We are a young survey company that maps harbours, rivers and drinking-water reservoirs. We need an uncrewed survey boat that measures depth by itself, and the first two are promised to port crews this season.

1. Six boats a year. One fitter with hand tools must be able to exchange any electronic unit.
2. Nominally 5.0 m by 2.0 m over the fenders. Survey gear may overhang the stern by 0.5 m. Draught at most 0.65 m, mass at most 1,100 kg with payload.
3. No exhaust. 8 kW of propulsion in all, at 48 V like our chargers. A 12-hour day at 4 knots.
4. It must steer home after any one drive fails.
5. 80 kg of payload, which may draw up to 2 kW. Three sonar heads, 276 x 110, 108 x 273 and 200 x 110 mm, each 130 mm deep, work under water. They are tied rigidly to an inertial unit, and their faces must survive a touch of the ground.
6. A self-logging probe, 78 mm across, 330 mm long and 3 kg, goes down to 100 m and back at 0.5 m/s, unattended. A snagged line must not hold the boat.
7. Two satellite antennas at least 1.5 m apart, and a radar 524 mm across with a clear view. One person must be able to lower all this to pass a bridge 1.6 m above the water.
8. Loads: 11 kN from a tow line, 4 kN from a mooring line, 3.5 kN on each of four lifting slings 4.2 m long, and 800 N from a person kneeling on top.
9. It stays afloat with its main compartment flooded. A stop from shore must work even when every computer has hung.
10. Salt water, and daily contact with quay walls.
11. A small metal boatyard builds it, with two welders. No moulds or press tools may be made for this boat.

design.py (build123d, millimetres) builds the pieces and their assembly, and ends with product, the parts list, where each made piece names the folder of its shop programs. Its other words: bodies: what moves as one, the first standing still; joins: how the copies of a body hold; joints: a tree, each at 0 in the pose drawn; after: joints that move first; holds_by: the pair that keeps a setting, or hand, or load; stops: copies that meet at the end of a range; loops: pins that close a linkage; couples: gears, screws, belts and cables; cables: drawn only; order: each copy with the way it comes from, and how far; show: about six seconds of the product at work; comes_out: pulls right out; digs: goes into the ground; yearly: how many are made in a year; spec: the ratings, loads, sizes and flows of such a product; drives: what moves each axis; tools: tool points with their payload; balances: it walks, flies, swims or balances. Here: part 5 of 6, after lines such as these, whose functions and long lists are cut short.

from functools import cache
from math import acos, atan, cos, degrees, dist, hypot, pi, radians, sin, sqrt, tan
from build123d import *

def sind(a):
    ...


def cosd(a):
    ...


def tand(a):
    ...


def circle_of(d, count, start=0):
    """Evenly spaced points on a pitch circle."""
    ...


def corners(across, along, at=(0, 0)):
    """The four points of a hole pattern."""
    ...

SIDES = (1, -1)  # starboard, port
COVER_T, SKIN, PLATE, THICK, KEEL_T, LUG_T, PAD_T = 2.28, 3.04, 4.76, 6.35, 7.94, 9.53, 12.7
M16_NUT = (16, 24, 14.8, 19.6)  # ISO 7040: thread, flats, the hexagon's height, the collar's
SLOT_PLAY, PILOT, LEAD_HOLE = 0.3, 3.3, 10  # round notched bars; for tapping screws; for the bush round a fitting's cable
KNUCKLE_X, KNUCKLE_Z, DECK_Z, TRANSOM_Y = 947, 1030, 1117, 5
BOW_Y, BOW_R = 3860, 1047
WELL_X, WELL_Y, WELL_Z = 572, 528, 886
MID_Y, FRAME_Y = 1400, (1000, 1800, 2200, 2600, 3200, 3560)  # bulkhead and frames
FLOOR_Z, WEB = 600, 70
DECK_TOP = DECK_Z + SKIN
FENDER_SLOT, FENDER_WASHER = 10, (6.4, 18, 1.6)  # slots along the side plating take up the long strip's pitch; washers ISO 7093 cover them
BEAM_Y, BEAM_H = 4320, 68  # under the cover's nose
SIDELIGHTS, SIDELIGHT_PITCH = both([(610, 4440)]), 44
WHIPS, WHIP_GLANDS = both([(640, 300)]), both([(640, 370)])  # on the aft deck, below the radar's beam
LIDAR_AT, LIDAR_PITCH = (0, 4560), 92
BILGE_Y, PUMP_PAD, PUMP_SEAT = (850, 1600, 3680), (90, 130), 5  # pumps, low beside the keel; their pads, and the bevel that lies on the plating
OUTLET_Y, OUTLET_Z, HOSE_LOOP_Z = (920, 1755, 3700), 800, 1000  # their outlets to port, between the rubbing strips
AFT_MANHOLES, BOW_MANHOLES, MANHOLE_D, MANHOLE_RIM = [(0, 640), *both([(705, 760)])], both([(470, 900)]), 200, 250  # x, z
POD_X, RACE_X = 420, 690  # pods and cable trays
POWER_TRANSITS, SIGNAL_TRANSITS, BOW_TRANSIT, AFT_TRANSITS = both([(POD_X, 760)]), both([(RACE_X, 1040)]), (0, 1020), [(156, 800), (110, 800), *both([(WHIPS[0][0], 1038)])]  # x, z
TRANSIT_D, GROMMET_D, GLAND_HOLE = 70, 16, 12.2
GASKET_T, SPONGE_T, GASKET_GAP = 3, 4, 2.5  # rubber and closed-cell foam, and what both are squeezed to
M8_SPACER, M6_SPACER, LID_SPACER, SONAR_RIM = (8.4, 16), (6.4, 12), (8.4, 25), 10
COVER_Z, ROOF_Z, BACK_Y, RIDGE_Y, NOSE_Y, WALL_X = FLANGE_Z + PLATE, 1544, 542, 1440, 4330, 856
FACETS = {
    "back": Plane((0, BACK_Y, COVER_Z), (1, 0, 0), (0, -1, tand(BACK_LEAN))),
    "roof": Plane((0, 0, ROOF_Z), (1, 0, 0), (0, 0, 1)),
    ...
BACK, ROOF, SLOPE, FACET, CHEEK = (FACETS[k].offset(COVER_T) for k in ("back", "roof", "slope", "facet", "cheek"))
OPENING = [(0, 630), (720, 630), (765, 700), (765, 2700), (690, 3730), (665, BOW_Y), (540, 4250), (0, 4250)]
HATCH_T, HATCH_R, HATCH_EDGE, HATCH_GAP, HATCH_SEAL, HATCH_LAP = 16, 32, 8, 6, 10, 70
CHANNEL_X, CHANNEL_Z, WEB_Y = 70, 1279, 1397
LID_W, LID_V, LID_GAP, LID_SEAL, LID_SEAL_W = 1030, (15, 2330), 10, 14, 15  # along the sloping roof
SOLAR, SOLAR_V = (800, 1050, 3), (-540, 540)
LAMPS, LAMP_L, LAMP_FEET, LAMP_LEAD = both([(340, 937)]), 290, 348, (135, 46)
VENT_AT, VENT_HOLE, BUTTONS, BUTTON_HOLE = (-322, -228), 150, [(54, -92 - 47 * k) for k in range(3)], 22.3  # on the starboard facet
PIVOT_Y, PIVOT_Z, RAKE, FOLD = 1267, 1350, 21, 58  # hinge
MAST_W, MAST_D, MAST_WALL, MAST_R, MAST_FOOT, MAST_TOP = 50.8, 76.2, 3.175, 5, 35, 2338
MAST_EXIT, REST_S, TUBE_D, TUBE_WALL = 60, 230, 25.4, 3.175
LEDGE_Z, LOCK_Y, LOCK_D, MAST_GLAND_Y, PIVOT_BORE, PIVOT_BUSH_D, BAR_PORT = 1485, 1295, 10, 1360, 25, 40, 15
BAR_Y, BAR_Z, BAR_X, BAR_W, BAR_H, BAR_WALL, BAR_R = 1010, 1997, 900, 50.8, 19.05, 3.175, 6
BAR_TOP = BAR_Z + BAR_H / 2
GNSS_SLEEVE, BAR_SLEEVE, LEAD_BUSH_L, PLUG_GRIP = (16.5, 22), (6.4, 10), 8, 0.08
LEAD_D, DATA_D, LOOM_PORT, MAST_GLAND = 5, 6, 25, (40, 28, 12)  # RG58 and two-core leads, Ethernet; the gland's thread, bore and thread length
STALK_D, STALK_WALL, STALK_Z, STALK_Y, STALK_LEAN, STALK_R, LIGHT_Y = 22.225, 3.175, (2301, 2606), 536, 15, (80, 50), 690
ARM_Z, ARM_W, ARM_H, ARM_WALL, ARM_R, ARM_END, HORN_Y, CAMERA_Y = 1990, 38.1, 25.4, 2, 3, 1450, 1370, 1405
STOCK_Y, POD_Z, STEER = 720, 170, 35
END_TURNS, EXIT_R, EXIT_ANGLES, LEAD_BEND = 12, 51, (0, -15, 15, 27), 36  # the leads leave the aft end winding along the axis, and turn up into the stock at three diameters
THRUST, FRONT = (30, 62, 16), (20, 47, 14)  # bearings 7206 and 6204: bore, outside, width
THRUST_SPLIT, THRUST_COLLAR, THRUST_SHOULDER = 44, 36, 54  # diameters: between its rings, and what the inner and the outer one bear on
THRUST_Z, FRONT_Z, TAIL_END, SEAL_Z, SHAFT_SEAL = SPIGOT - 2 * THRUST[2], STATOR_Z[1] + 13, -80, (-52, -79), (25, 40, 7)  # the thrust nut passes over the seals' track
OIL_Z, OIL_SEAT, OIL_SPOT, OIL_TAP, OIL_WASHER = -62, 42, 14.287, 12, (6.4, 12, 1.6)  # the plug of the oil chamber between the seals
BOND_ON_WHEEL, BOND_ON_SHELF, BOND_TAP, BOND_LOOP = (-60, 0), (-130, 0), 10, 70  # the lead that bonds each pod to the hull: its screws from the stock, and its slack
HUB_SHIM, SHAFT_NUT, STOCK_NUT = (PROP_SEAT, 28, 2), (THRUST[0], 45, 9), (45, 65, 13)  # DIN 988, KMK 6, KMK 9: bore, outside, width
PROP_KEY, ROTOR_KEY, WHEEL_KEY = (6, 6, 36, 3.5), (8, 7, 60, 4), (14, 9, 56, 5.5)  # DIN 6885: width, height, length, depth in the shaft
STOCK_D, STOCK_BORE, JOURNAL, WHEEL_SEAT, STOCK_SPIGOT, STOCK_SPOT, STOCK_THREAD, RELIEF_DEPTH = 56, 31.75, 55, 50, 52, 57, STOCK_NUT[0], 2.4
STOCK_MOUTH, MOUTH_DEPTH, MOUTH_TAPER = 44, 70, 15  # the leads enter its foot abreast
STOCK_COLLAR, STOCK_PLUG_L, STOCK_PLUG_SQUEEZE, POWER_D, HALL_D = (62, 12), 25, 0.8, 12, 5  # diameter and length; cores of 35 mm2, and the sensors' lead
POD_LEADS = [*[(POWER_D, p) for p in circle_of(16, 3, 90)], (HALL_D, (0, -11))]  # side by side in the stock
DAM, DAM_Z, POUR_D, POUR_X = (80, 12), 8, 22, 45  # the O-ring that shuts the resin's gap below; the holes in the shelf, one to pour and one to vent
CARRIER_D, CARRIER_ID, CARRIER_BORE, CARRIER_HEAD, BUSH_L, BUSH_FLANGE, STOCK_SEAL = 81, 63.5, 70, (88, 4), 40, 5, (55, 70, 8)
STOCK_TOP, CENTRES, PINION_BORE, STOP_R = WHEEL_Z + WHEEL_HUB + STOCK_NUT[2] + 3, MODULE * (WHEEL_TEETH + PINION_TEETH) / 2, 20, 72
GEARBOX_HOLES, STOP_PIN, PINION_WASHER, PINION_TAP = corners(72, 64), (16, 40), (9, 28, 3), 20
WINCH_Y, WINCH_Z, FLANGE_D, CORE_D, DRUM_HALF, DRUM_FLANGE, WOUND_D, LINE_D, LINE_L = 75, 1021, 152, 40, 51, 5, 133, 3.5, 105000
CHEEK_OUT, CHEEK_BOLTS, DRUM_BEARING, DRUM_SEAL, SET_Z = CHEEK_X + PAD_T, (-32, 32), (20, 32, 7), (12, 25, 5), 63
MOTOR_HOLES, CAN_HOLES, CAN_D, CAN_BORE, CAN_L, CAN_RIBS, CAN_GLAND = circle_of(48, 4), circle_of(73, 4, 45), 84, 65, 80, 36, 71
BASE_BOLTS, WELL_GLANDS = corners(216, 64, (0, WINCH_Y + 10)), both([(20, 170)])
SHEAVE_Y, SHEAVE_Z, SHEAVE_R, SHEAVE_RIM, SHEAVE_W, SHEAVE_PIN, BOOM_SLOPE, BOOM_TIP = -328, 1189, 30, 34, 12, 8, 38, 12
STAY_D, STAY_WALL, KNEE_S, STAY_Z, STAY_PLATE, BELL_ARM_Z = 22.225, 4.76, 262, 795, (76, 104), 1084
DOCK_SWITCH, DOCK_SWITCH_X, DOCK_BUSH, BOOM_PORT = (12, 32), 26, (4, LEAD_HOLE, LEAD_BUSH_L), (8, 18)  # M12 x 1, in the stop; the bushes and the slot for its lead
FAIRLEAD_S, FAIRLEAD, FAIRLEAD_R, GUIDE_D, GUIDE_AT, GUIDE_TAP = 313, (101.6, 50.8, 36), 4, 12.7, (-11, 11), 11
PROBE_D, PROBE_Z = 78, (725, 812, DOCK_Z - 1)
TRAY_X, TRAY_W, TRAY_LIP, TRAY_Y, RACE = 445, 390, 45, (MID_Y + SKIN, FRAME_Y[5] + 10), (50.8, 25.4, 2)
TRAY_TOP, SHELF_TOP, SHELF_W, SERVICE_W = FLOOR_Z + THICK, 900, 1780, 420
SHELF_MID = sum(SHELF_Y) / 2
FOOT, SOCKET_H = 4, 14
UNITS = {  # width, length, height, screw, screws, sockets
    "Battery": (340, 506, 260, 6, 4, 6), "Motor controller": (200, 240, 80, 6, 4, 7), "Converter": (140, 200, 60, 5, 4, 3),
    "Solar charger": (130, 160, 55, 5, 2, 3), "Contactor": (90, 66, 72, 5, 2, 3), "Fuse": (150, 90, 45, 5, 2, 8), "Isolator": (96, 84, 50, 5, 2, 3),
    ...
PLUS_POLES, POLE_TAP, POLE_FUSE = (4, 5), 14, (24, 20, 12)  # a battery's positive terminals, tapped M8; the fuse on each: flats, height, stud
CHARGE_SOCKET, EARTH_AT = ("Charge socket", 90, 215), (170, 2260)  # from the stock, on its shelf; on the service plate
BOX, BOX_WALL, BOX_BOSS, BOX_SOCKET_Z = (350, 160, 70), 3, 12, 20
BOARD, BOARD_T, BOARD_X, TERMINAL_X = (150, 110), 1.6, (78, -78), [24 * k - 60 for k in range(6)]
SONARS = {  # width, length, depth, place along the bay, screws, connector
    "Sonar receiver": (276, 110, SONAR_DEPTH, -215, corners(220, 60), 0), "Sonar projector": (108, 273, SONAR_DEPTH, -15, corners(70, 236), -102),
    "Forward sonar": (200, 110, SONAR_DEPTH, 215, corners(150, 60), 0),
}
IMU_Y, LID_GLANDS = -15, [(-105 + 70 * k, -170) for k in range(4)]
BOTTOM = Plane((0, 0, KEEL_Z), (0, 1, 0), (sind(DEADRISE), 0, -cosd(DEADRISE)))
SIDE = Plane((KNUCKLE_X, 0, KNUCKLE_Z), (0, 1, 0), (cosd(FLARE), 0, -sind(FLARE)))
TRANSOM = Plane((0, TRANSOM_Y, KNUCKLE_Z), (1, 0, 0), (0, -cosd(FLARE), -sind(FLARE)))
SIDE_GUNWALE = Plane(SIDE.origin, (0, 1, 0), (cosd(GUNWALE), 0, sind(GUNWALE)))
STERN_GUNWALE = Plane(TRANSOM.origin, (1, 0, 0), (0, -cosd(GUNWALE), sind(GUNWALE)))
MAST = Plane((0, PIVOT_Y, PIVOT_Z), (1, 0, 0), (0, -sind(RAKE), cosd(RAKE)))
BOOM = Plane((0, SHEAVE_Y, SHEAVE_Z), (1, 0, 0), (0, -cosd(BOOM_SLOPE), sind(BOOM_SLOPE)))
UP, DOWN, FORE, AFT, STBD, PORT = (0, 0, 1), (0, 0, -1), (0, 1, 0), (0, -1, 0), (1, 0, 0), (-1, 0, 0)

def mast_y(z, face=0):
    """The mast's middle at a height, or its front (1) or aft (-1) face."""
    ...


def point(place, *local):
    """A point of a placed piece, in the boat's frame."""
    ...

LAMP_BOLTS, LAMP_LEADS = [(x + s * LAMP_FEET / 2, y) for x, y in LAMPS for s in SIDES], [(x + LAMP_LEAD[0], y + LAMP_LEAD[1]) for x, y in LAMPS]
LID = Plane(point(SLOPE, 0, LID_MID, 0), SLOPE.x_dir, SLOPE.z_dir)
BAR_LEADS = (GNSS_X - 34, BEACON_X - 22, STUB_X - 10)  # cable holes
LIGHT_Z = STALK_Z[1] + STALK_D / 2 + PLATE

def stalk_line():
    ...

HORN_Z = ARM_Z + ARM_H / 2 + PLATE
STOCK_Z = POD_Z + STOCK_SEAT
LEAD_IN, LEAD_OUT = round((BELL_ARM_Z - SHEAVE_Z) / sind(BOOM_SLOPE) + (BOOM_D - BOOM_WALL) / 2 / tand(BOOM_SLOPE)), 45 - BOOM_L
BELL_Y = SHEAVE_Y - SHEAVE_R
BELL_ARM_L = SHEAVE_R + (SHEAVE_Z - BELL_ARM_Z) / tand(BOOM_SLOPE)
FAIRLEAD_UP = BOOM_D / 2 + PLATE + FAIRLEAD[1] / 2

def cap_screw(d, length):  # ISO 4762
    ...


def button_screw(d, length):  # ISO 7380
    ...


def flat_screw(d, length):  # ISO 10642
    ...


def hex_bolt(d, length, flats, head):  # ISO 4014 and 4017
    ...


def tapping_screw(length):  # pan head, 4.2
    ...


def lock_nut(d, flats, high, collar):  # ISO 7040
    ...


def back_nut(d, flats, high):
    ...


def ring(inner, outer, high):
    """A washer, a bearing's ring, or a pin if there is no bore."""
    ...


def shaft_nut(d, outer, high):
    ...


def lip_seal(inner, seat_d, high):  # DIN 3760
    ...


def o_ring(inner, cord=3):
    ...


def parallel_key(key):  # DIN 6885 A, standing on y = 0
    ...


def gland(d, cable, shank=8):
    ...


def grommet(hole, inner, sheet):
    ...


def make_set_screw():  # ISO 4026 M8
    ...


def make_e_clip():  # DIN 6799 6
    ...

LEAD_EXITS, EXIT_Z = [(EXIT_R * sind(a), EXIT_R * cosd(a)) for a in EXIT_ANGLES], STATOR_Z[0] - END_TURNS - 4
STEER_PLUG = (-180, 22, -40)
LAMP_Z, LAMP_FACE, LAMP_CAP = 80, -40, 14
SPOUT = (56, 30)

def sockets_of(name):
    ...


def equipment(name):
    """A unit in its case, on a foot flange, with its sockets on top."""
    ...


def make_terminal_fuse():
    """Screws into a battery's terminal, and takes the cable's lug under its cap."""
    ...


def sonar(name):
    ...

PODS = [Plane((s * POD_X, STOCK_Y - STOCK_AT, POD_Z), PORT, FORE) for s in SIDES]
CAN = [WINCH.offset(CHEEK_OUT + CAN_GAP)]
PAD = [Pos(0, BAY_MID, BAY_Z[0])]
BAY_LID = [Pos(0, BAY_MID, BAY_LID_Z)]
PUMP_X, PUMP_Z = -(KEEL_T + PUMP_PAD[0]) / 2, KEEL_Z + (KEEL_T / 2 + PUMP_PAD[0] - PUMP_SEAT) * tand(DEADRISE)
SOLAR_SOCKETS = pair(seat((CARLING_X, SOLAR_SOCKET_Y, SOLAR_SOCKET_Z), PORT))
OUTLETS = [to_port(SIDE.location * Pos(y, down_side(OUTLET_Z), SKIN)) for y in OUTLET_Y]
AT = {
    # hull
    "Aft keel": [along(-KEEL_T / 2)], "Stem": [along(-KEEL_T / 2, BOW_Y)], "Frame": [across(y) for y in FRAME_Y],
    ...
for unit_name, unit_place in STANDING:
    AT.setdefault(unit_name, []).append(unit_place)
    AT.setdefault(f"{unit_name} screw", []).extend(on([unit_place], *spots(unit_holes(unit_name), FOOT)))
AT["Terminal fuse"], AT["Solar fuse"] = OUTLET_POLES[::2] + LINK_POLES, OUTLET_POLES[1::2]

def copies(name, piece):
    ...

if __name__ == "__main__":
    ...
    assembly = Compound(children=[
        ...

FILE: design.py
        *copies("Roof grommet", grommet(GROMMET_D, 5, COVER_T)),  # Roof grommet
        *copies("Outlet nut", back_nut(26.5, 34, 8)),  # Outlet nut
        *copies("Button nut", back_nut(22, 27, 4)),  # Button nut
        *copies("Well gland nut", back_nut(12, 15, 4)),  # Well gland nut
        *copies("Thrust bearing inner", ring(THRUST[0], THRUST_SPLIT, THRUST[2])),  # Thrust bearing inner
        *copies("Thrust bearing outer", ring(THRUST_SPLIT + 0.1, *THRUST[1:])),  # Thrust bearing outer
        *copies("Shaft nut", shaft_nut(*SHAFT_NUT)),  # Shaft nut
        *copies("Stock nut", shaft_nut(*STOCK_NUT)),  # Stock nut
        *copies("Hub shim", ring(*HUB_SHIM)),  # Hub shim
        *copies("Shaft seal", lip_seal(*SHAFT_SEAL)),  # Shaft seal
        *copies("Stock seal", lip_seal(*STOCK_SEAL)),  # Stock seal
        *copies("Winch seal", lip_seal(*DRUM_SEAL)),  # Winch seal
        *copies("Rotor key", parallel_key(ROTOR_KEY)),  # Rotor key
        *copies("Propeller key", parallel_key(PROP_KEY)),  # Propeller key
        *copies("Wheel key", parallel_key(WHEEL_KEY)),  # Wheel key
        *copies("GNSS sleeve", ring(*GNSS_SLEEVE, BAR_H - BAR_WALL)),  # GNSS sleeve
        *copies("Crossbar sleeve", ring(*BAR_SLEEVE, BAR_H - BAR_WALL)),  # Crossbar sleeve
        *copies("Cover spacer", ring(*M8_SPACER, GASKET_GAP)),  # Cover spacer
        *copies("Sonar spacer", ring(*M8_SPACER, GASKET_GAP)),  # Sonar spacer
        *copies("Bay spacer", ring(*M6_SPACER, GASKET_GAP)),  # Bay spacer
        *copies("Hatch spacer", ring(*M6_SPACER, HATCH_GAP)),  # Hatch spacer
        *copies("Lid spacer", ring(*LID_SPACER, LID_GAP)),  # Lid spacer
        *copies("Short lead bush", ring(DATA_D, LEAD_HOLE, BAR_WALL)),  # Short lead bush
        *copies("Lead bush", ring(DATA_D, LEAD_HOLE, LEAD_BUSH_L)),  # Lead bush
        *copies("Dock lead bush", ring(*DOCK_BUSH)),  # Dock lead bush
        *copies("Pinion washer", ring(*PINION_WASHER)),  # Pinion washer
        *copies("Sonar receiver", sonar("Sonar receiver")),  # Sonar receiver
        *copies("Sonar projector", sonar("Sonar projector")),  # Sonar projector
        *copies("Forward sonar", sonar("Forward sonar")),  # Forward sonar
        *copies("Battery", equipment("Battery")),  # Battery
        *copies("Terminal fuse", make_terminal_fuse()),  # Terminal fuse
        *copies("Solar fuse", make_terminal_fuse()),  # Solar fuse
        *copies("Charge socket", equipment("Charge socket")),  # Charge socket
        *copies("Motor controller", equipment("Motor controller")),  # Motor controller
        *copies("Converter", equipment("Converter")),  # Converter
        *copies("Solar charger", equipment("Solar charger")),  # Solar charger
        *copies("Contactor", equipment("Contactor")),  # Contactor
        *copies("Fuse", equipment("Fuse")),  # Fuse
        *copies("Service fuse", equipment("Service fuse")),  # Service fuse
        *copies("Isolator", equipment("Isolator")),  # Isolator
        *copies("Backup battery", equipment("Backup battery")),  # Backup battery
        *copies("Inverter", equipment("Inverter")),  # Inverter
        *copies("Fire suppressor", equipment("Fire suppressor")),  # Fire suppressor
        *copies("Computer", equipment("Computer")),  # Computer
        *copies("Ethernet switch", equipment("Ethernet switch")),  # Ethernet switch
        *copies("Router", equipment("Router")),  # Router
        *copies("Stop receiver", equipment("Stop receiver")),  # Stop receiver
        *copies("GNSS receiver", equipment("GNSS receiver")),  # GNSS receiver
        *copies("Inertial unit", equipment("Inertial unit")),  # Inertial unit
        *copies("Sonar interface", equipment("Sonar interface")),  # Sonar interface
        *copies("Bilge pump", equipment("Bilge pump")),  # Bilge pump
        *copies("Bay screw", cap_screw(6, 16)),  # Bay screw
        *copies("Fender washer", ring(*FENDER_WASHER)),  # Fender washer
        *copies("Fender screw", cap_screw(6, 20)),  # Fender screw
        *copies("Stern fender screw", cap_screw(6, 20)),  # Stern fender screw
        *copies("Bow fender screw", cap_screw(6, 25)),  # Bow fender screw
        *copies("Inspection screw", tapping_screw(13)),  # Inspection screw
        *copies("Drain screw", tapping_screw(13)),  # Drain screw
        *copies("Oil washer", ring(*OIL_WASHER)),  # Oil washer
        *copies("Oil plug", cap_screw(6, 10)),  # Oil plug
        *copies("Cleat screw", cap_screw(6, 45)),  # Cleat screw
        *copies("Foredeck screw", button_screw(5, 12)),  # Foredeck screw
        *copies("Cover bolt", hex_bolt(8, 20, 13, 5.3)),  # Cover bolt
        *copies("Lid screw", button_screw(8, 25)),  # Lid screw
        *copies("Earth screw", cap_screw(6, 8)),  # Earth screw
        *copies("Panel screw", tapping_screw(16)),  # Panel screw
        *copies("Light bar screw", button_screw(8, 20)),  # Light bar screw
        *copies("Pivot washer", ring(17, 30, 3)),  # Pivot washer
        *copies("Pivot nut", lock_nut(*M16_NUT)),  # Pivot nut
        *copies("Radar screw", cap_screw(8, 20)),  # Radar screw
        *copies("Top light screw", button_screw(4, 10)),  # Top light screw
        *copies("Beacon screw", button_screw(6, 30)),  # Beacon screw
        *copies("Stub screw", button_screw(6, 30)),  # Stub screw
        *copies("Whip screw", button_screw(8, 16)),  # Whip screw
        *copies("Horn screw", button_screw(4, 8)),  # Horn screw
        *copies("Camera screw", tapping_screw(13)),  # Camera screw
        *copies("Front bearing inner", ring(FRONT[0], 28.6, FRONT[2])),  # Front bearing inner
        *copies("Front bearing outer", ring(28.7, *FRONT[1:])),  # Front bearing outer
        *copies("Bearing cap screw", cap_screw(5, 12)),  # Bearing cap screw
        *copies("Tail O-ring", o_ring(119)),  # Tail O-ring
        *copies("Nose O-ring", o_ring(125)),  # Nose O-ring
        *copies("Bedding dam", o_ring(*DAM)),  # Bedding dam
        *copies("Anode screw", cap_screw(8, 25)),  # Anode screw
        *copies("Wheel bond screw", cap_screw(6, 8)),  # Wheel bond screw
        *copies("Shelf bond screw", cap_screw(6, 8)),  # Shelf bond screw
        *copies("Tail screw", cap_screw(4, 16)),  # Tail screw
        *copies("Nose screw", cap_screw(4, 16)),  # Nose screw
        *copies("Propeller washer", ring(17, 30, 3)),  # Propeller washer
        *copies("Propeller nut", lock_nut(*M16_NUT)),  # Propeller nut
        *copies("Stop pin", ring(0, *STOP_PIN)),  # Stop pin
        *copies("Steering motor screw", button_screw(6, 16)),  # Steering motor screw
        *copies("Pinion screw", cap_screw(8, 16)),  # Pinion screw
        *copies("Drum bearing inner", ring(DRUM_BEARING[0], 23.8, DRUM_BEARING[2])),  # Drum bearing inner
        *copies("Drum bearing outer", ring(23.9, *DRUM_BEARING[1:])),  # Drum bearing outer
        *copies("Drum set screw", make_set_screw()),  # Drum set screw
        *copies("Winch motor screw", flat_screw(4, 20)),  # Winch motor screw
        *copies("Winch housing screw", flat_screw(4, 25)),  # Winch housing screw
        *copies("Winch cap screw", flat_screw(4, 16)),  # Winch cap screw
        *copies("Bearing cover screw", flat_screw(4, 20)),  # Bearing cover screw
        *copies("Winch gland", gland(12, 6.5)),  # Winch gland
        *copies("Well gland", gland(12, 6.5)),  # Well gland
        *copies("Bulkhead gland", gland(12, 6.5)),  # Bulkhead gland
        *copies("Bay gland", gland(16, 10)),  # Bay gland
        *copies("Cheek screw", flat_screw(6, 20)),  # Cheek screw
        *copies("Winch screw", button_screw(6, 16)),  # Winch screw
        *copies("Stay screw", button_screw(6, 16)),  # Stay screw
        *copies("Sheave clip", make_e_clip()),  # Sheave clip
        *copies("Guide screw", button_screw(5, 16)),  # Guide screw
        *copies("Control box screw", cap_screw(5, 10)),  # Control box screw
        *copies("Box lid screw", cap_screw(4, 12)),  # Box lid screw
        *copies("Board screw", cap_screw(3, 8)),  # Board screw
        *copies("Sonar screw", cap_screw(8, 25)),  # Sonar screw
        *copies("Battery screw", cap_screw(6, 10)),  # Battery screw
        *copies("Charge socket screw", cap_screw(5, 10)),  # Charge socket screw
        *copies("Motor controller screw", cap_screw(6, 10)),  # Motor controller screw
        *copies("Converter screw", cap_screw(5, 10)),  # Converter screw
        *copies("Solar charger screw", cap_screw(5, 10)),  # Solar charger screw
        *copies("Contactor screw", cap_screw(5, 10)),  # Contactor screw
        *copies("Fuse screw", cap_screw(5, 10)),  # Fuse screw
        *copies("Service fuse screw", cap_screw(5, 10)),  # Service fuse screw
        *copies("Isolator screw", cap_screw(5, 10)),  # Isolator screw
        *copies("Backup battery screw", cap_screw(6, 10)),  # Backup battery screw
        *copies("Inverter screw", cap_screw(6, 10)),  # Inverter screw
        *copies("Fire suppressor screw", cap_screw(6, 10)),  # Fire suppressor screw
        *copies("Computer screw", cap_screw(5, 10)),  # Computer screw
        *copies("Ethernet switch screw", cap_screw(5, 10)),  # Ethernet switch screw
        *copies("Router screw", cap_screw(5, 10)),  # Router screw
        *copies("Stop receiver screw", cap_screw(5, 10)),  # Stop receiver screw
        *copies("GNSS receiver screw", cap_screw(5, 10)),  # GNSS receiver screw
        *copies("Inertial unit screw", cap_screw(6, 16)),  # Inertial unit screw
        *copies("Sonar interface screw", cap_screw(5, 10)),  # Sonar interface screw
        *copies("Bilge pump screw", cap_screw(5, 10)),  # Bilge pump screw
    ])


# ================================================================ cables
def socket(name, copy, k):
    """The top of a unit's socket, or of the fuse on a battery's positive terminal."""
    fuse = POLE_FUSE[1] if name == "Battery" and k in PLUS_POLES else 0
    return point(AT[name][copy], *sockets_of(name)[k], UNITS[name][2] + SOCKET_H + fuse)


def run(d, finish, *way, body="hull", first=None, last=None):
    """A cable along straight runs with round bends. Its first and last point may lie on other bodies."""
    way = [Vector(p) for p in way]
    way = [p for k, p in enumerate(way) if k == 0 or (p - way[k - 1]).length > 0.01]
    legs = [b - a for a, b in zip(way, way[1:])]
    through = [(way[0], legs[0])]
    for k, (a, b) in enumerate(zip(legs, legs[1:])):
        room = min(a.length * (0.98 if k == 0 else 0.49), b.length * (0.98 if k == len(legs) - 2 else 0.49))
        back = min(4 * d * tand(a.get_angle(b) / 2), room)
        if back > 0.5:
            through += [(way[k + 1] - a.normalized() * back, a), (way[k + 1] + b.normalized() * back, b)]
    through.append((way[-1], legs[-1]))
    bodies = [first or body, *[body] * (len(through) - 2), last or body]
    return {"d": d, "finish": finish, "through": [[b, [round(v, 1) for v in p], [round(v, 3) for v in t.normalized()]] for b, (p, t) in zip(bodies, through)]}


def raised(p, z):
    return (p[0], p[1], z)


def link(d, finish, a, b, z):
    """From one socket up to a height, over, and down into another."""
    return run(d, finish, a, raised(a, z), raised(b, z), b)


def from_battery(d, finish, a, b, z):
    """As link, falling from the top of a battery to a lower height."""
    return run(d, finish, a, raised(a, BATTERY_RUN), (a[0], a[1] - 110, BATTERY_RUN), (b[0], a[1] - 170, z), raised(b, z), b) if b[1] < a[1] - 280 else link(d, finish, a, b, BATTERY_RUN)


def terminal(side, edge, k):
    """A terminal on the fore (1) or aft (-1) edge of a drive board, then a point outside its gland."""
    return [(BOARD_X[side] + TERMINAL_X[k], SHELF_MID + edge * y, SHELF_TOP + BOX_SOCKET_Z) for y in (BOARD[1] / 2 - 3, BOX[1] / 2 + SOCKET_H + 26)]


def into(end, z):
    """The last points of a cable that comes at a height to a socket or a terminal."""
    return [raised(end[-1], z), *end[::-1]] if isinstance(end, list) else [raised(end, z), end]


def by_tray(d, side, lane, start, end):
    """From a point above the cable tray, aft along one of its lanes, and through the mid bulkhead to the electronics."""
    x, layer = SIDES[side] * RACE_X + 11 * (lane % 4 - 1.5), lane // 4
    low, high, riser = FLOOR_Z + RACE[2] + 4 + 9 * layer, SIGNAL_TRANSITS[0][1] + 11 * (layer - 0.5), MID_Y + 50 + 12 * layer
    _, y, z = start[-1]
    last = into(end, high)
    return run(d, GREY, *start, (x, y, z), (x, y, low), (x, riser, low), (x, riser, high), (x, MID_Y - 40 - 7 * (lane % 4), high), *last)


def up_from(name, copy, k, z):
    return [socket(name, copy, k), raised(socket(name, copy, k), z)]


def from_bow(x, y, lane):
    z = BOW_TRANSIT[1]
    return [(x, y, DECK_TOP), (x, y, z), (lane, BOW_Y + 120, z), (lane, BOW_Y - 100 - abs(lane), z)]


def beside(way, x, inward):
    """One lane of a loom that follows (y, z) points of the centre plane."""
    legs = [(Vector(0, *b) - Vector(0, *a)).normalized().cross(Vector(STBD)) for a, b in zip(way, way[1:])]
    return [Vector(x, *p) + (a + b) * inward / (1 + a.dot(b)) for p, a, b in zip(way, [legs[0], *legs], [*legs, legs[-1]])]


def down_mast(lane, start, end):
    """From a fitting down the mast, out in a slack loop, and through the gland to the electronics."""
    d, (x, inward) = LOOM_LANES[lane]
    exit_y, exit_z = point(MAST, 0, 0, MAST_EXIT)[1:]
    way = [point(MAST, 0, 0, MAST.to_local_coords(Vector(start[-1])).Z - 45)[1:], (exit_y, exit_z),
           (MAST_GLAND_Y, exit_z + (MAST_GLAND_Y - exit_y) * tand(RAKE)), (MAST_GLAND_Y, LOOM_Z + DATA_D * lane)]
    loom = beside(way, x, inward)
    cable = run(d, BLACK_CABLE, *start, *loom, *into(end, loom[-1].Z))
    for spot in cable["through"]:
        if spot[1][2] > CHANNEL_Z and spot[1][1] < point(MAST, 0, MAST_D / 2, MAST_EXIT)[1] or spot[1][2] > ROOF_Z:
            spot[0] = "mast"
    return cable


def along_bar(side, lane):
    """From a fitting into the crossbar and along it to the mast. The lanes pass the fittings' bolts."""
    x, y, s = BAR_LEADS[lane], BAR_Y + (9, -9, 15)[lane], SIDES[side]
    hole = [(s * x, BAR_Y, BAR_TOP), (s * x, BAR_Y, BAR_Z - 2)]
    port = [(s * u, BAR_Y + corners(LEAD_D, LEAD_D)[lane][0], BAR_Z + corners(LEAD_D, LEAD_D)[lane][1]) for u in (MAST_W, 6)]
    return [*hole, (s * (x - 40), y, BAR_Z - 2), (s * 3 * MAST_W, y, BAR_Z - 2), *port]


RED, BLACK_CABLE, GREY, ORANGE, BLUE, GREEN = "red rubber", "black rubber", "grey rubber", "orange rubber", "blue rubber", "green rubber"
CHARGE_RUN, BATTERY_RUN, SHELF_RUN, LOOM_Z, STOCK_LOOP_Z, SOLAR_LOOP_Z = 820, 950, 1030, 1090, 900, 1150
STOP_RUN = SHELF_RUN + 38
LAMP_LOOP = [(LAMP_L / 2 - 3, 26, LAMP_Z + 14), (LAMP_L / 2 + 18, 26, LAMP_Z + 14), (LAMP_L / 2 + 18, LAMP_LEAD[1], LAMP_Z - 28), (*LAMP_LEAD, 26)]  # from a light bar's starboard end, round its bracket
LOOM_LANES = [(LEAD_D, p) for p in circle_of(18.4, 10)[:8]] + [(DATA_D, p) for p in circle_of(7, 3)]


def pod_lead(k, n):
    """A phase or the sensors' lead: from the controller through the mid bulkhead, over a slack loop, down the stock, and round a bend to the stator."""
    (d, (u, v)), (x, z), start = POD_LEADS[n], POWER_TRANSITS[k], socket("Motor controller", k, 3 + SIDES[k] * (n - 2))
    way = [(MID_Y + 15, z - v), (FRAME_Y[0] + 130, z - v), (STOCK_Y + 170, STOCK_LOOP_Z - v), (STOCK_Y + v, STOCK_LOOP_Z - v)]
    pod, end = ("starboard pod", "port pod")[k], Vector(point(PODS[k], *LEAD_EXITS[n], EXIT_Z))
    cable = run(d, ORANGE if d == POWER_D else GREY, start, raised(start, z - v), *[(x + u, *p) for p in way], (x + u, STOCK_Y + v, STOCK_TOP + 4), last=pod)
    if d == POWER_D:
        aft = STOCK_Y + min(at[1] for size, at in POD_LEADS if size == POWER_D)
        bend = [((end.X, aft, end.Z + LEAD_BEND), DOWN), ((end.X, aft + LEAD_BEND, end.Z), FORE)]
    else:
        bend = [((x + u, STOCK_Y - STOCK_BORE / 2, STOCK_Z), DOWN), ((end.X, STOCK_Y + STOCK_BORE / 2, end.Z), FORE)]
    cable["through"] += [[pod, [round(c, 1) for c in p], list(t)] for p, t in (((x + u, STOCK_Y + v, STOCK_Z + MOUTH_DEPTH), DOWN), *bend, (end, FORE))]
    return cable


def bond_lead(k):
    """From a screw in the steering wheel, in a slack loop, to one in the shelf."""
    wheel, shelf = (point(AT[name][k], 0, 0, 6) for name in ("Wheel bond screw", "Shelf bond screw"))
    return run(5, GREEN, wheel, raised(wheel, wheel[2] + BOND_LOOP), *into(shelf, wheel[2] + BOND_LOOP), first=("starboard pod", "port pod")[k])


def solar_leads(k):
    """From a panel in a slack loop to the socket at the roof opening's edge, and from there to the charger."""
    panel, charger = Vector(point(LID, 0, SOLAR_V[k], LID_GAP + COVER_T)), socket("Solar charger", k, 0)
    front, before, back, behind = (point(SOLAR_SOCKETS[k], 0, 0, z) for z in (14, 90, -30, -70))
    return [run(6, BLACK_CABLE, panel, raised(tuple(panel), SOLAR_LOOP_Z), raised(before, SOLAR_LOOP_Z), before, front),
            run(6, BLACK_CABLE, back, behind, raised(behind, LOOM_Z), *into(charger, LOOM_Z))]


def side_cables(k):
    """Power, steering and lights of the starboard (0) or port (1) half."""
    s, aft, fore = SIDES[k], 2 * k, 2 * k + 1
    x, z = POWER_TRANSITS[k]
    plug, shore = Vector(point(AT["Steering motor"][k], *STEER_PLUG)), socket("Charge socket", k, 0)
    return [
        *[link(d, finish, socket("Battery", fore, n), socket("Battery", aft, n), BATTERY_RUN) for d, finish, n in ((12, RED, 5), (12, BLACK_CABLE, 0), (5, GREY, 2))],
        from_battery(12, RED, socket("Battery", aft, 4), socket("Isolator", k, 2), 0), link(12, RED, socket("Isolator", k, 0), socket("Fuse", k, 4), 730),
        link(12, RED, socket("Fuse", k, 5), socket("Contactor", k, 2), 745), link(12, RED, socket("Contactor", k, 1), socket("Motor controller", k, 6), 760),
        from_battery(12, BLACK_CABLE, socket("Battery", aft, 1), socket("Fuse", k, 2), 790), link(12, BLACK_CABLE, socket("Fuse", k, 3), socket("Motor controller", k, 0), 790),
        from_battery(5, GREY, socket("Battery", aft, 3), socket("Motor controller", k, 3 + 2 * s), 775),
        link(9, GREY, socket("Fuse", k, 1), socket("Converter", k, 2), 715), link(9, GREY, socket("Converter", k, 0), socket("Backup battery", 0, (7, 0)[k]), 835),
        link(4, GREY, socket("Converter", k, 1), socket("Backup battery", 0, (6, 1)[k]), 822),
        *[link(4, finish, socket("Battery", fore, pole), socket("Solar charger", k, n), BATTERY_RUN + 30) for finish, pole, n in ((RED, 4, 2), (BLACK_CABLE, 1, 1))],
        run(14, GREY, *up_from("Fuse", k, 6, CHARGE_RUN), (x + 23, MID_Y + 200, CHARGE_RUN), (x + 23, MID_Y + 20, z), (x + 23, SHELF_MID, z), (shore[0], FRAME_Y[0] + 80, CHARGE_RUN),
            *into(shore, CHARGE_RUN)),
        *solar_leads(k), *[pod_lead(k, n) for n in range(len(POD_LEADS))], bond_lead(k),
        run(7, GREY, plug, plug + Vector(PORT) * 40, *[(plug.X - 40, plug.Y, SHELF_TOP + BOX_SOCKET_Z), (terminal(k, -1, 0)[0][0], plug.Y + 70, SHELF_TOP + BOX_SOCKET_Z)], terminal(k, -1, 0)[0]),
        run(5, BLACK_CABLE, *[point(AT["Light bar"][k], *p) for p in LAMP_LOOP], (*LAMP_LEADS[k], LOOM_Z), *into(terminal(k, -1, 2), LOOM_Z)),
        by_tray(8, k, 0, up_from("Service fuse", 0, (6, 2)[k], 850), terminal(k, 1, 0)), by_tray(5, k, 1, up_from("Battery", fore, 3, BATTERY_RUN - 35), terminal(k, 1, 1)),
        by_tray(5, k, 2, up_from("Contactor", k, 0, 775), terminal(k, 1, 2)), by_tray(5, k, 3, up_from("Bilge pump", k + 1, 1 - k, 770), terminal(k, 1, 3)),
        by_tray(5, k, 4, from_bow(*SIDELIGHTS[k], s * 12), terminal(k, 1, 4)), by_tray(6, k, 5, up_from("Service fuse", 0, (5, 3)[k], 865), socket("Computer", k, 4)),
        run(5, GREY, *up_from("Computer", k, 0, SHELF_RUN), *into(terminal(k, -1, 4), SHELF_RUN)),
        button_cable(k, socket("Stop receiver", 0, 3 - k)), run(4, BLACK_CABLE, *up_from("Stop receiver", 0, 5 - k, STOP_RUN + 6 * k), *into(terminal(k, -1, 3), STOP_RUN + 6 * k)),
        link(6, BLUE, socket("Computer", k, 1), socket("Ethernet switch", 0, (8, 0)[k]), SHELF_RUN + 30),
    ]


def button_cable(contact, end):
    """From one of the stop button's two contacts."""
    tail, knee = (Vector(point(FACET, *BUTTONS[0], -z)) for z in (38, 70))
    z = COVER_Z + 50 + 8 * contact
    return run(4, BLACK_CABLE, tail, knee, (knee.X, knee.Y, z), (knee.X, MID_Y - 30, z), *into(end, z))


def switch_cable(button, isolator):
    """From a button on the cover to a remote battery switch."""
    tail, knee = (point(FACET, *BUTTONS[button], -z) for z in (38, 70))
    z = DECK_Z - 40 - 8 * isolator
    return run(4, BLACK_CABLE, tail, knee, raised(knee, z), *into(socket("Isolator", isolator, 1), z))


def bilge_hose(k):  # it rises in a loop above its outlet; the two clips at each end are left out
    y, (tail, bend) = BILGE_Y[k], (point(OUTLETS[k], 0, 0, -z) for z in (50, 130))
    low, riser = PUMP_Z + THICK + SPOUT[1], PUMP_X - SPOUT[0] - 90
    return run(25, "white plastic", (PUMP_X - SPOUT[0], y, low), (riser, y, low), (riser, y, HOSE_LOOP_Z), raised(bend, HOSE_LOOP_Z), bend, tail)

def from_well(k, end):
    """Down through a gland in the well's floor, across the stern tank, and through its bulkhead to a terminal."""
    x, z = AFT_TRANSITS[k]
    return [(*WELL_GLANDS[k], z), (x, WELL_Y - 100, z), (x, STOCK_Y, z), (end[0][0], STOCK_Y + 150, SHELF_TOP + BOX_SOCKET_Z), end[0]]


def whip_lead(k, end):
    """From a whip's foot through the deck, the stern tank and its bulkhead to a radio."""
    (x, y), (_, hole), z = WHIPS[k], WHIP_GLANDS[k], AFT_TRANSITS[2][1]
    return run(LEAD_D, BLACK_CABLE, (x, y + 19, DECK_TOP + 50), (x, hole, DECK_TOP + 50), (x, hole, z), (x, WELL_Y + 60, z), (end[0], WELL_Y + 60, z), *into(end, z))


def bay_cable(k, start):
    x, y, _ = point(BAY_LID[0], *LID_GLANDS[k], 0)
    end = socket("Sonar interface", 0, k + 1)
    return run(9, BLACK_CABLE, start, raised(start, 560 + 30 * k), (x, y, 780), (x, y, end[2] + 45), *into(end, end[2] + 45))


WINCH_LEAD = point(CAN[0], CAN_BORE / 2 - 5, 0, CAN_GLAND)
LINE_UP = FAIRLEAD_UP + GUIDE_AT[0] + (GUIDE_D + LINE_D) / 2  # the line runs over the lower guide bar
DRUM_LEAVE = (0, WINCH_Y - WOUND_D / 2 * sind(BOOM_SLOPE), WINCH_Z - WOUND_D / 2 * cosd(BOOM_SLOPE))
OVER_SHEAVE = [["hull", [0, SHEAVE_Y + SHEAVE_R * sind(a), SHEAVE_Z + SHEAVE_R * cosd(a)], [0, -cosd(a), sind(a)]] for a in (BOOM_SLOPE, 0, -45, -90)]
STALK_WAY = [tuple(stalk_line() @ (k / 40)) for k in range(36, 1, -1)]
DOCK_OUT = point(BOOM, 0, 0, LEAD_OUT)
DOCK_WAY = [point(AT["Dock switch"][0], 0, 0, DOCK_SWITCH[1]), (DOCK_SWITCH_X, BELL_Y, BELL_ARM_Z), (0, BELL_Y + 22, BELL_ARM_Z), (0, BELL_Y + BELL_ARM_L, BELL_ARM_Z), DOCK_OUT,
            (-35, *DOCK_OUT[1:]), (*WELL_GLANDS[1], WELL_Z + 50)]
CABLES = [
    *side_cables(0), *side_cables(1), *[bilge_hose(k) for k in range(3)],
    {"d": LINE_D, "finish": "#c8744a plastic", "through": [["hull", DRUM_LEAVE, tuple(BOOM.z_dir)], ["hull", point(BOOM, 0, LINE_UP, -FAIRLEAD_S), tuple(BOOM.z_dir)], *OVER_SHEAVE,
                                                         ["probe", [0, BELL_Y, PROBE_Z[2] + 26], DOWN]]},
    run(6, BLACK_CABLE, WINCH_LEAD, (WINCH_LEAD[0], WELL_GLANDS[0][1], WINCH_Z), (*WELL_GLANDS[0], WINCH_Z), *from_well(0, terminal(0, -1, 1))),
    run(4, BLACK_CABLE, *DOCK_WAY, *from_well(1, terminal(0, -1, 5))),
    run(5, GREY, *up_from("Bilge pump", 0, 0, SHELF_TOP + BOX_SOCKET_Z), (terminal(1, -1, 5)[0][0], BILGE_Y[0] + 100, SHELF_TOP + BOX_SOCKET_Z), terminal(1, -1, 5)[0]),
    by_tray(5, 0, 7, up_from("Backup battery", 0, 4, 880), socket("Bilge pump", 0, 1)),
    link(5, GREY, socket("Backup battery", 0, 3), socket("Bilge pump", 1, 0), 880), link(5, GREY, socket("Backup battery", 0, 2), socket("Bilge pump", 2, 1), 1055),
    link(14, GREY, socket("Backup battery", 0, 5), socket("Isolator", 2, 0), 850), link(14, GREY, socket("Isolator", 2, 2), socket("Service fuse", 0, 4), 740),
    run(5, GREY, *from_bow(LIDAR_AT[0] - 4, LIDAR_AT[1], -20), *into(socket("Service fuse", 0, 0), BOW_TRANSIT[1])),
    by_tray(5, 1, 8, up_from("Service fuse", 0, 1, 892), socket("Stop receiver", 0, 0)), switch_cable(1, 0), switch_cable(1, 1), switch_cable(2, 2),
    link(14, GREY, socket("Fuse", 1, 7), socket("Inverter", 0, 0), 900), link(5, GREEN, socket("Inverter", 0, 2), (*EARTH_AT, TRAY_TOP + 6), 760),
    link(7, GREY, socket("Inverter", 0, 1), socket("Sonar interface", 0, 5), 1030),
    *[bay_cable(k, point(PAD[0], 0, y + plug, PAD_T + SOCKET_H)) for k, (_, _, _, y, _, plug) in enumerate(SONARS.values())], bay_cable(3, socket("Inertial unit", 0, 0)),
    by_tray(6, 1, 6, up_from("Sonar interface", 0, 0, 1030), socket("Ethernet switch", 0, 1)), by_tray(6, 1, 7, from_bow(LIDAR_AT[0] + 3, LIDAR_AT[1], 0), socket("Ethernet switch", 0, 2)),
    by_tray(5, 0, 6, up_from("Fire suppressor", 0, 0, 890), socket("Computer", 0, 3)),
    link(5, GREY, socket("Computer", 0, 2), socket("GNSS receiver", 0, 5), SHELF_RUN - 10), link(5, GREY, socket("GNSS receiver", 0, 0), socket("Router", 0, 3), SHELF_RUN - 30),
    link(5, GREY, socket("Computer", 1, 2), socket("Ethernet switch", 0, 3), SHELF_RUN - 10),
    link(6, BLUE, socket("Router", 0, 0), socket("Ethernet switch", 0, 7), SHELF_RUN - 20), link(6, BLUE, socket("GNSS receiver", 0, 1), socket("Ethernet switch", 0, 6), SHELF_RUN + 45),
    whip_lead(0, socket("GNSS receiver", 0, 4)), whip_lead(1, socket("Router", 0, 2)),
    *[down_mast(lane, start, end) for lane, (start, end) in enumerate((
        (along_bar(0, 0), socket("GNSS receiver", 0, 2)), (along_bar(1, 0), socket("GNSS receiver", 0, 3)),
        (along_bar(0, 1), terminal(1, -1, 1)), (along_bar(1, 1), terminal(1, -1, 1)),
        (along_bar(0, 2), socket("Router", 0, 1)), (along_bar(1, 2), socket("Stop receiver", 0, 1)),
        ([(0, LIGHT_Y, LIGHT_Z), (0, LIGHT_Y, STALK_Z[1]), *STALK_WAY, (0, mast_y(STALK_Z[0]), STALK_Z[0])], terminal(1, 1, 4)),
        ([(0, HORN_Y, HORN_Z), (0, HORN_Y, ARM_Z + 3), (0, mast_y(ARM_Z) + 8, ARM_Z + 3)], terminal(1, 1, 5)),
        ([(0, CAMERA_Y, ARM_Z - ARM_H / 2), (0, CAMERA_Y, ARM_Z - 3), (0, mast_y(ARM_Z) + 8, ARM_Z - 3)], socket("Ethernet switch", 0, 5)),
        *[([(s * 4, mast_y(MAST_TOP), z) for z in (MAST_TOP + THICK, MAST_TOP - 20)], end) for s, end in ((-1, socket("Ethernet switch", 0, 4)), (1, terminal(0, 1, 5)))]))],
]

# ================================================================ the product
SHEET, BAR = "aluminium 5052-H32", "aluminium 6061-T6"
STAINLESS, ACETAL, RUBBER = "stainless steel 316", "acetal (POM)", "rubber EPDM"
BRIGHT, TURQUOISE, ANODISED, FENDER_GREY, BLACK = "aluminium", "#2bb3d9 paint", "#262626 anodised", "#3c3c3c rubber", "black plastic"


def made(material, finish, *names):
    return {n: {"folder": n.lower().replace(" ", "_"), "material": material, "finish": finish} for n in names}


def standard(size, *names):
    return {n: {"bought": size, **({} if size.split()[0] in ("ORING", "GLAND", "BEARING") else {"finish": "stainless steel", "material": STAINLESS})} for n in names}


def bought(what, finish, material, grams=None, threads=None, **more):
    return {"bought": what, "finish": finish, "material": material, **({"grams": grams} if grams else {}), **({"threads": threads} if threads else {}), **more}


PITCH = {3: 0.5, 4: 0.7, 5: 0.8, 6: 1, 8: 1.25}


def thread(d, z0, z1, at=((0, 0),), pitch=None, male=False):
    return [{"male": male, "d": d, "pitch": pitch or PITCH[d], "from": [x, y, z0], "to": [x, y, z1]} for x, y in at]


def each(*names):
    return [f"{n}-{k + 1}" for n in names for k in range(len(AT[n]))]


def half(side, *names):
    """The copies on the starboard (0) or port (1) side."""
    return [c for n in names for c in each(n)[side * len(AT[n]) // 2:(side + 1) * len(AT[n]) // 2]]


def place_of(copy):
    name, _, k = copy.rpartition("-")
    return Plane(AT[name][int(k) - 1])


def put(which, way, travel):
    """One step for copies that come from the same side."""
    return [{"put": [which] if isinstance(which, str) else which, "from": [round(v, 4) for v in Vector(way).normalized()], "travel": travel}]


def one_by_one(which, way, travel):
    return [step for c in which for step in put(c, way, travel)]


def own_way(which, travel, sign=1):
    """Copies that each come in along their own z."""
    ways = {}
    for c in which:
        ways.setdefault(tuple(round(sign * v, 4) for v in place_of(c).z_dir), []).append(c)
    return [step for way, group in ways.items() for step in put(group, way, travel)]


def by_path(which, *moves):
    return {"put": [which] if isinstance(which, str) else which, "path": [[round(v, 3) for v in Vector(m)] for m in moves]}


def from_inside(copy, first):
    """A fastener under the cover, reached through a hatch or the roof."""
    x, y, z = place_of(copy).origin + Vector(first)
    inboard = (420 if x > 0 else -420) - x
    if y < MID_Y:
        return by_path(copy, first, (inboard, 800 - y, 0) if z < DECK_Z else (inboard, 0, 0), (0, 0, 1300 - z), (0, -900, 0))
    return by_path(copy, first, (inboard * 1.2, 0, 0), (0, 2900 - y, 0), (0, 0, 600))


def onto_flange(copy):
    """A nut that goes into the welded cover from below, round the flange's inner edge."""
    x, y, _ = place_of(copy).origin
    return by_path(copy, (0, 0, 10), (0, 120, 0) if y < OPENING[0][1] else (-120 if x > 0 else 120, 0, 0), (0, 0, -100))


def from_tank(copy, first):
    """A fastener in the stern tank, reached through the nearest inspection plate."""
    at = place_of(copy).origin + Vector(first)
    x, z = min(AFT_MANHOLES, key=lambda p: abs(p[0] - at.X))
    return by_path(copy, first, Vector(x, WELL_Y - 80, z) - at, (0, 230, 0), *out_of_hull(x, WELL_Y + 150))


def out_of_hull(x, y):
    """The moves that take a small piece from beside a tank's bulkhead up through the deck."""
    return [(0, 0, 200), (-x / 2 or 1, 0, 0), (0, 0, 800)] if y < MID_Y else [(0, 0, 100), (-x, 0, 0), (0, 0, 150), (0, -500, 0), (0, 0, 700)]


def on_tank(which):
    """Fittings that go on a tank's bulkhead from inside the boat."""
    return [by_path(c, place_of(c).z_dir * 130, *out_of_hull(*tuple(place_of(c).origin)[:2])) for c in which]


def two_sides(starboard, port, way, travel):
    return put(starboard, way, travel) + put(port, (-Vector(way).X, Vector(way).Y, Vector(way).Z), travel)


def twins(name, way, travel):
    return two_sides(each(name)[::2], each(name)[1::2], way, travel)


def hands(name, way, travel):
    return two_sides(f"Starboard {name}-1", f"Port {name}-1", way, travel)


def group(name, steps, way, travel):
    return [{"group": name, "steps": steps}, *put("@" + name, way, travel)]


def joined(how, these, those):
    """Joins each of these to the one piece, or to its own of as many."""
    these, those = ([x] if isinstance(x, str) else x for x in (these, those))
    return [[a, those[k * len(those) // len(these)], how] for k, a in enumerate(these)]


def alternate(how, name, starboard, port):
    return joined(how, each(name)[::2], starboard) + joined(how, each(name)[1::2], port)


def install(*names):
    return put(each(*names), UP, 120) + put(each(*[f"{n} screw" for n in names]), UP, 25)


HANDS = ("Starboard", "Port")
SECTIONS = each("Frame", "Aft bulkhead", "Mid bulkhead", "Bow bulkhead")
AFT_SECTIONS = ["Aft bulkhead-1", "Frame-1", "Mid bulkhead-1", "Frame-2", "Frame-3", "Frame-4"]
AFT_PLATES, BOW_PLATES = each("Inspection plate")[:len(AFT_MANHOLES)], each("Inspection plate")[len(AFT_MANHOLES):]


def pod_order(side):
    def h(*names):
        return half(side, *names)

    bearings = list(zip(h("Thrust bearing inner"), h("Thrust bearing outer")))
    tail = [
        {"put": h("Propeller shaft")}, *put(list(bearings[0]), AFT, 200), *put(list(bearings[1]), AFT, 200), *put(h("Shaft nut"), AFT, 180),
        *put(h("Pod tail"), AFT, 210), *put(h("Bearing cap"), FORE, 230), *put(h("Bearing cap screw"), FORE, 20), *one_by_one(h("Shaft seal"), AFT, 140),
        *put(h("Oil washer"), UP, 20), *put(h("Oil plug"), UP, 25),
        *put(h("Tail O-ring"), FORE, 20), *put(h("Rotor key"), UP, 20), *put(h("Rotor"), FORE, 140), *put(h("Front bearing inner", "Front bearing outer"), FORE, 30),
    ]
    steps = [
        {"put": h("Pod housing")}, *put(h("Stock"), UP, 30), *[s for c in h("Duct strut") for s in put(c, place_of(c).x_dir, 30)], *put(h("Duct"), AFT, 60),
        *put(h("Stator"), FORE, 150), *group(f"tail {side + 1}", tail, AFT, 430), *put(h("Tail screw"), AFT, 50),
        *group(f"nose {side + 1}", [{"put": h("Pod nose")}, *put(h("Nose O-ring"), AFT, 20)], FORE, 30), *put(h("Nose screw"), FORE, 70),
        *put(h("Nose anode"), FORE, 30), *put(h("Anode screw"), FORE, 40),
        *put(h("Hub shim"), AFT, 110), *put(h("Propeller key"), UP, 20), *put(f"{HANDS[side]} propeller-1", AFT, 110), *put(h("Propeller washer"), AFT, 50), *put(h("Propeller nut"), AFT, 50),
        *put(h("Shaft anode"), AFT, 40),
    ]
    motor = h("Steering motor", "Steering output")
    return [
        *put(h("Bush carrier"), UP, 320), *put(h("Bedding dam"), DOWN, 30), {"put": h("Carrier bedding"), "in_place": "poured"}, *put(h("Stock seal"), UP, 60), *own_way(h("Stock bush"), 50),
        {"put": motor, "path": [[0, 0, -40], [-POD_X * SIDES[side] + 60, 0, 0], [0, 0, 600]]}, *put(h("Steering motor screw"), UP, 25),
        *group(f"pod {side + 1}", steps, DOWN, 420), *put(h("Wheel key"), FORE, 20),
        {"group": f"wheel {side + 1}", "steps": [{"put": h("Steering wheel")}, *put(h("Stop pin"), DOWN, 30)]},
        by_path(f"@wheel {side + 1}", (0, 0, 105), (0, 60, 0), (0, 0, 400)), *put(h("Stock nut"), UP, 30), *put(h("Stock plug"), UP, 40),
        *put(h("Steering pinion"), UP, 40), *put(h("Pinion washer"), UP, 20), *put(h("Pinion screw"), UP, 25), *put(h("Wheel bond screw", "Shelf bond screw"), UP, 20),
    ]


HULL_ORDER = [
    {"put": ["Aft keel-1"]}, *put("Sonar pad-1", FORE, 50), *put("Stem-1", FORE, 50), *put(each("Bay end"), UP, 100), *twins("Bay side", STBD, 50), *put("Bay rim-1", UP, 50),
    *put(SECTIONS, UP, 100), *twins("Stringer", BOTTOM.z_dir, 60), *twins("Bottom plate", BOTTOM.z_dir, 150), *group("transom", [{"put": ["Transom-1"]}, *own_way(each("Stay nut"), 10)], TRANSOM.z_dir, 100),
    *put(each("Pump pad"), UP, 50), *put(each("Trunk"), UP, 100), *put(each("Steering shelf"), UP, 50),
    *put(each("Battery tray", "Service plate", "Cable tray"), UP, 50), *put("Electronics shelf-1", UP, 250),
    *hands("side", SIDE.z_dir, 100), *hands("forefoot", (1, 1, -1), 200),
    *[s for k, hand in enumerate(HANDS) for s in group(f"bow {k + 1}", [{"put": [f"{hand} bow plate-1"]}, *own_way(half(k, "Bow fender nut"), 10)], (SIDES[k], 1, 0), 200)],
    *group("well", [{"put": ["Well tub-1"]}, *put(each("Winch nut"), DOWN, 10)], UP, 300),
    *put(each("Lifting socket"), UP, 250), *hands("knuckle", (2, 0, 1), 100), *put(each("Starboard stern knuckle", "Port stern knuckle"), (0, -2, 1), 100), *hands("bow knuckle", (1, 1, 1), 100),
    *twins("Side gunwale", SIDE_GUNWALE.z_dir, 100), *put(each("Stern gunwale"), STERN_GUNWALE.z_dir, 100),
    *hands("bow gunwale", (1, 1, 2), 150), by_path("Foredeck beam-1", (0, BOW_Y + 10 - BEAM_Y, 0), (0, 0, 200)), *twins("Sonar runner", (1, 0, -1), 100),
    *twins("Spray rail", SIDE.z_dir, 50), *hands("bow rail", (1, 1, 0), 80), *own_way(each("Anode"), 40),
    *[s for k in (0, 1) for s in group(f"deck {k + 1}", [{"put": [f"Deck plate-{k + 1}"]}, *put(half(k, "Cleat pad"), DOWN, 30)], UP, 100)],
    *group("foredeck", [{"put": ["Foredeck-1"]}, *put(each("Foredeck nut", "Nose nut"), DOWN, 10)], UP, 100),
]
FENDER_ORDER = [
    *[s for k, hand in enumerate(HANDS) for s in group(f"fender {k + 1}", [{"put": [f"{hand} fender-1"]}, *put(f"Fender strip-{k + 1}", FORE, 3300)], (SIDES[k], 0, 0), 100)],
    *own_way(each("Fender washer"), 10), *own_way(each("Fender screw"), 25),
    *[s for k, hand in enumerate(HANDS) for s in (
        *group(f"stern fender {k + 1}", [{"put": [f"{hand} stern fender-1"]}, *put(f"Stern fender strip-{k + 1}", (-SIDES[k], 0, 0), 320)], AFT, 100),
        *put([f"{hand} bow fender-1", f"{hand} bow fender strip-1"], (SIDES[k], 1, 0), 150))],
    *own_way(each("Bow fender screw"), 70), *own_way(each("Fender plug"), 20),
    *[from_tank(c, place_of(c).z_dir * 60) for c in each("Stern fender screw")], *put(each("Fender cap"), AFT, 80), *twins("Fender corner", (1, -1, 0), 100),
    *put(each("Well gland", "Whip base"), UP, 20), *on_tank(each("Bulkhead gland")), *[from_tank(c, place_of(c).z_dir * 60) for c in each("Well gland nut", "Bulkhead gland nut", "Whip screw")],
    *on_tank(each("Drain plug", "Drain screw", "Inspection plate", "Inspection screw")),
    *twins("Aft rubbing strip", SIDE.z_dir, 40), *twins("Rubbing strip", SIDE.z_dir, 40),
    *twins("Buoyancy block", SIDE.z_dir * -1, 150), *own_way(each("Bilge outlet"), 70), *own_way(each("Transit grommet"), 15),
    *[by_path(c, place_of(c).z_dir * 60, (300, 0, 0), (0, 0, 500)) for c in each("Outlet nut")],
    *put(each("Cleat", "Starboard sidelight", "Port sidelight", "Lidar"), UP, 50), *put(each("Cleat screw", "Lifting plug"), UP, 50), *put(each("Foredeck screw"), UP, 20),
]
EQUIPMENT_ORDER = [
    *put(each(*[f"{n} gasket" for n in SONARS]), DOWN, 50), *put(each("Sonar spacer"), DOWN, 50), *put(each(*SONARS), DOWN, 50), *put(each("Sonar screw"), UP, 35), *install("Inertial unit", "Bilge pump"),
    *put("Bay gasket-1", UP, 20), *put(each("Bay spacer"), UP, 10), *put("Bay lid-1", UP, 20), *put(each("Bay screw", "Bay gland"), UP, 30), *install("Sonar interface"),
    *install("Motor controller", "Converter", "Solar charger", "Contactor", "Isolator", "Fuse", "Service fuse"), *install("Battery"), *put(each("Terminal fuse", "Solar fuse"), UP, 20),
    *install("Backup battery", "Fire suppressor", "Inverter"),
    *put("Earth screw-1", UP, 20), *install("Charge socket"),
    *group("control box", [{"put": ["Control box-1"]}, *put(each("Drive board"), UP, 100), *put(each("Board screw"), UP, 15),
                           *put("Control box lid-1", UP, 20), *put(each("Box lid screw"), UP, 20)], UP, 100),
    *put(each("Control box screw"), UP, 20), *install("Computer", "Ethernet switch", "Router", "GNSS receiver", "Stop receiver"),
]
COVER_ORDER = [
    {"put": ["Cover flange-1"]}, *put("Cover flange-2", PORT, 50), *put(each("Cover web", "Aft cover rib", "Fore cover rib", "Cover arch"), UP, 50), *put(each("Carling"), UP, 80),
    *put("Channel floor-1", AFT, 50), *twins("Channel wall", STBD, 50), *put(each("Starboard channel edge", "Port channel edge"), BACK.z_dir, 50),
    *put(each("Mast ledge", "Mast rest"), UP, 250), *own_way(each("Strut pad"), 20), *put("Cover back-1", BACK.z_dir, 100), *hands("corner", FACETS["corner"].z_dir, 100),
    *hands("wall", FACETS["wall"].z_dir, 100), *hands("facet", FACET.z_dir, 100), *put("Cover roof-1", UP, 100), *put("Cover slope-1", SLOPE.z_dir, 100),
    *hands("cheek", CHEEK.z_dir, 100), *put("Cover nose-1", FACETS["nose"].z_dir, 100),
    *[onto_flange(c) for c in each("Cover nut")], *own_way(each("Latch nut", "Knob nut", "Lid nut", "Light bar nut"), 10), *one_by_one(each("Roof grommet"), UP, 15), by_path("Mast gland-1", (0, 0, 20), (0, -170, 0), (0, 0, 400)), *put("Mast gland nut-1", DOWN, 20),
    *own_way(each("Pad stud"), 20), *put("Rest saddle-1", UP, 30), *own_way(each("Solar socket"), 40), *own_way(each("Solar socket nut"), 35),
    *own_way(each("Vent", "Push button"), 50), *own_way(each("Button nut"), 45), *own_way(each("Dark panel"), 30), *own_way(each("Panel screw"), 25),
    *put(each("Light bar", "Light bar reflector"), UP, 50), *put(each("Light bar screw"), UP, 25),
]
MAST_ORDER = [
    {"put": ["Mast tube-1"]}, *put("Radar plate-1", UP, 50), *own_way(each("Crossbar"), 50), *put("Light stalk-1", AFT, 50),
    *put("Light pad-1", UP, 20), *put(each("Horn arm", "Mast tongue"), FORE, 50), *twins("Arm cheek", STBD, 20), *put("Horn plate-1", UP, 20), *twins("Mast crank", STBD, 20),
    *own_way(each("Crossbar plug", "Stalk plug", "Lead bush", "Short lead bush", "Pivot bush", "Crank stud"), 30),
    *put(each("GNSS sleeve", "Crossbar sleeve"), DOWN, 25),
    *put(each("Radar base", "Radar dome"), FORE, 500), *put(each("Radar screw"), DOWN, 25), *put(each("Top light", "Top light lens", "Top light cap"), UP, 30), *put(each("Top light screw"), UP, 15),
    *put(each("GNSS antenna", "GNSS cap", "Beacon", "Beacon lens", "Stub antenna", "Horn"), UP, 30), *put(each("Camera", "Camera dome"), DOWN, 30),
    *own_way(each("GNSS bolt", "Beacon screw", "Stub screw", "Camera screw"), 45), *put(each("Horn screw"), UP, 15),
]
DRIVE_END = [
    {"put": ["Winch cheek-1"]}, *put("Winch seal-1", STBD, 20), *put(each("Winch motor", "Winch output"), STBD, 50), *put(each("Winch motor screw"), PORT, 25),
    *put("Winch gasket-1", STBD, 80), *put("Winch housing-1", STBD, 80), *put(each("Winch housing screw"), PORT, 30), *put("Winch gasket-2", STBD, 10), *put("Winch cap-1", STBD, 20),
    *put(each("Winch cap screw"), STBD, 25), *put("Winch gland-1", FORE, 20), *put(["Drum bearing inner-1", "Drum bearing outer-1"], PORT, 30),
]
IDLE_END = [
    {"put": ["Winch cheek-2"]}, *put("Bearing cover-1", PORT, 20), *put(each("Bearing cover screw"), STBD, 25), *put(["Drum bearing inner-2", "Drum bearing outer-2"], STBD, 20),
]
WINCH_ORDER = [
    {"put": ["Drum-1"]}, {"put": ["Wound line-1"], "in_place": "wound"}, *group("drive end", DRIVE_END, STBD, 40), *put("Drum set screw-1", UP, 20), *group("idle end", IDLE_END, PORT, 20),
]
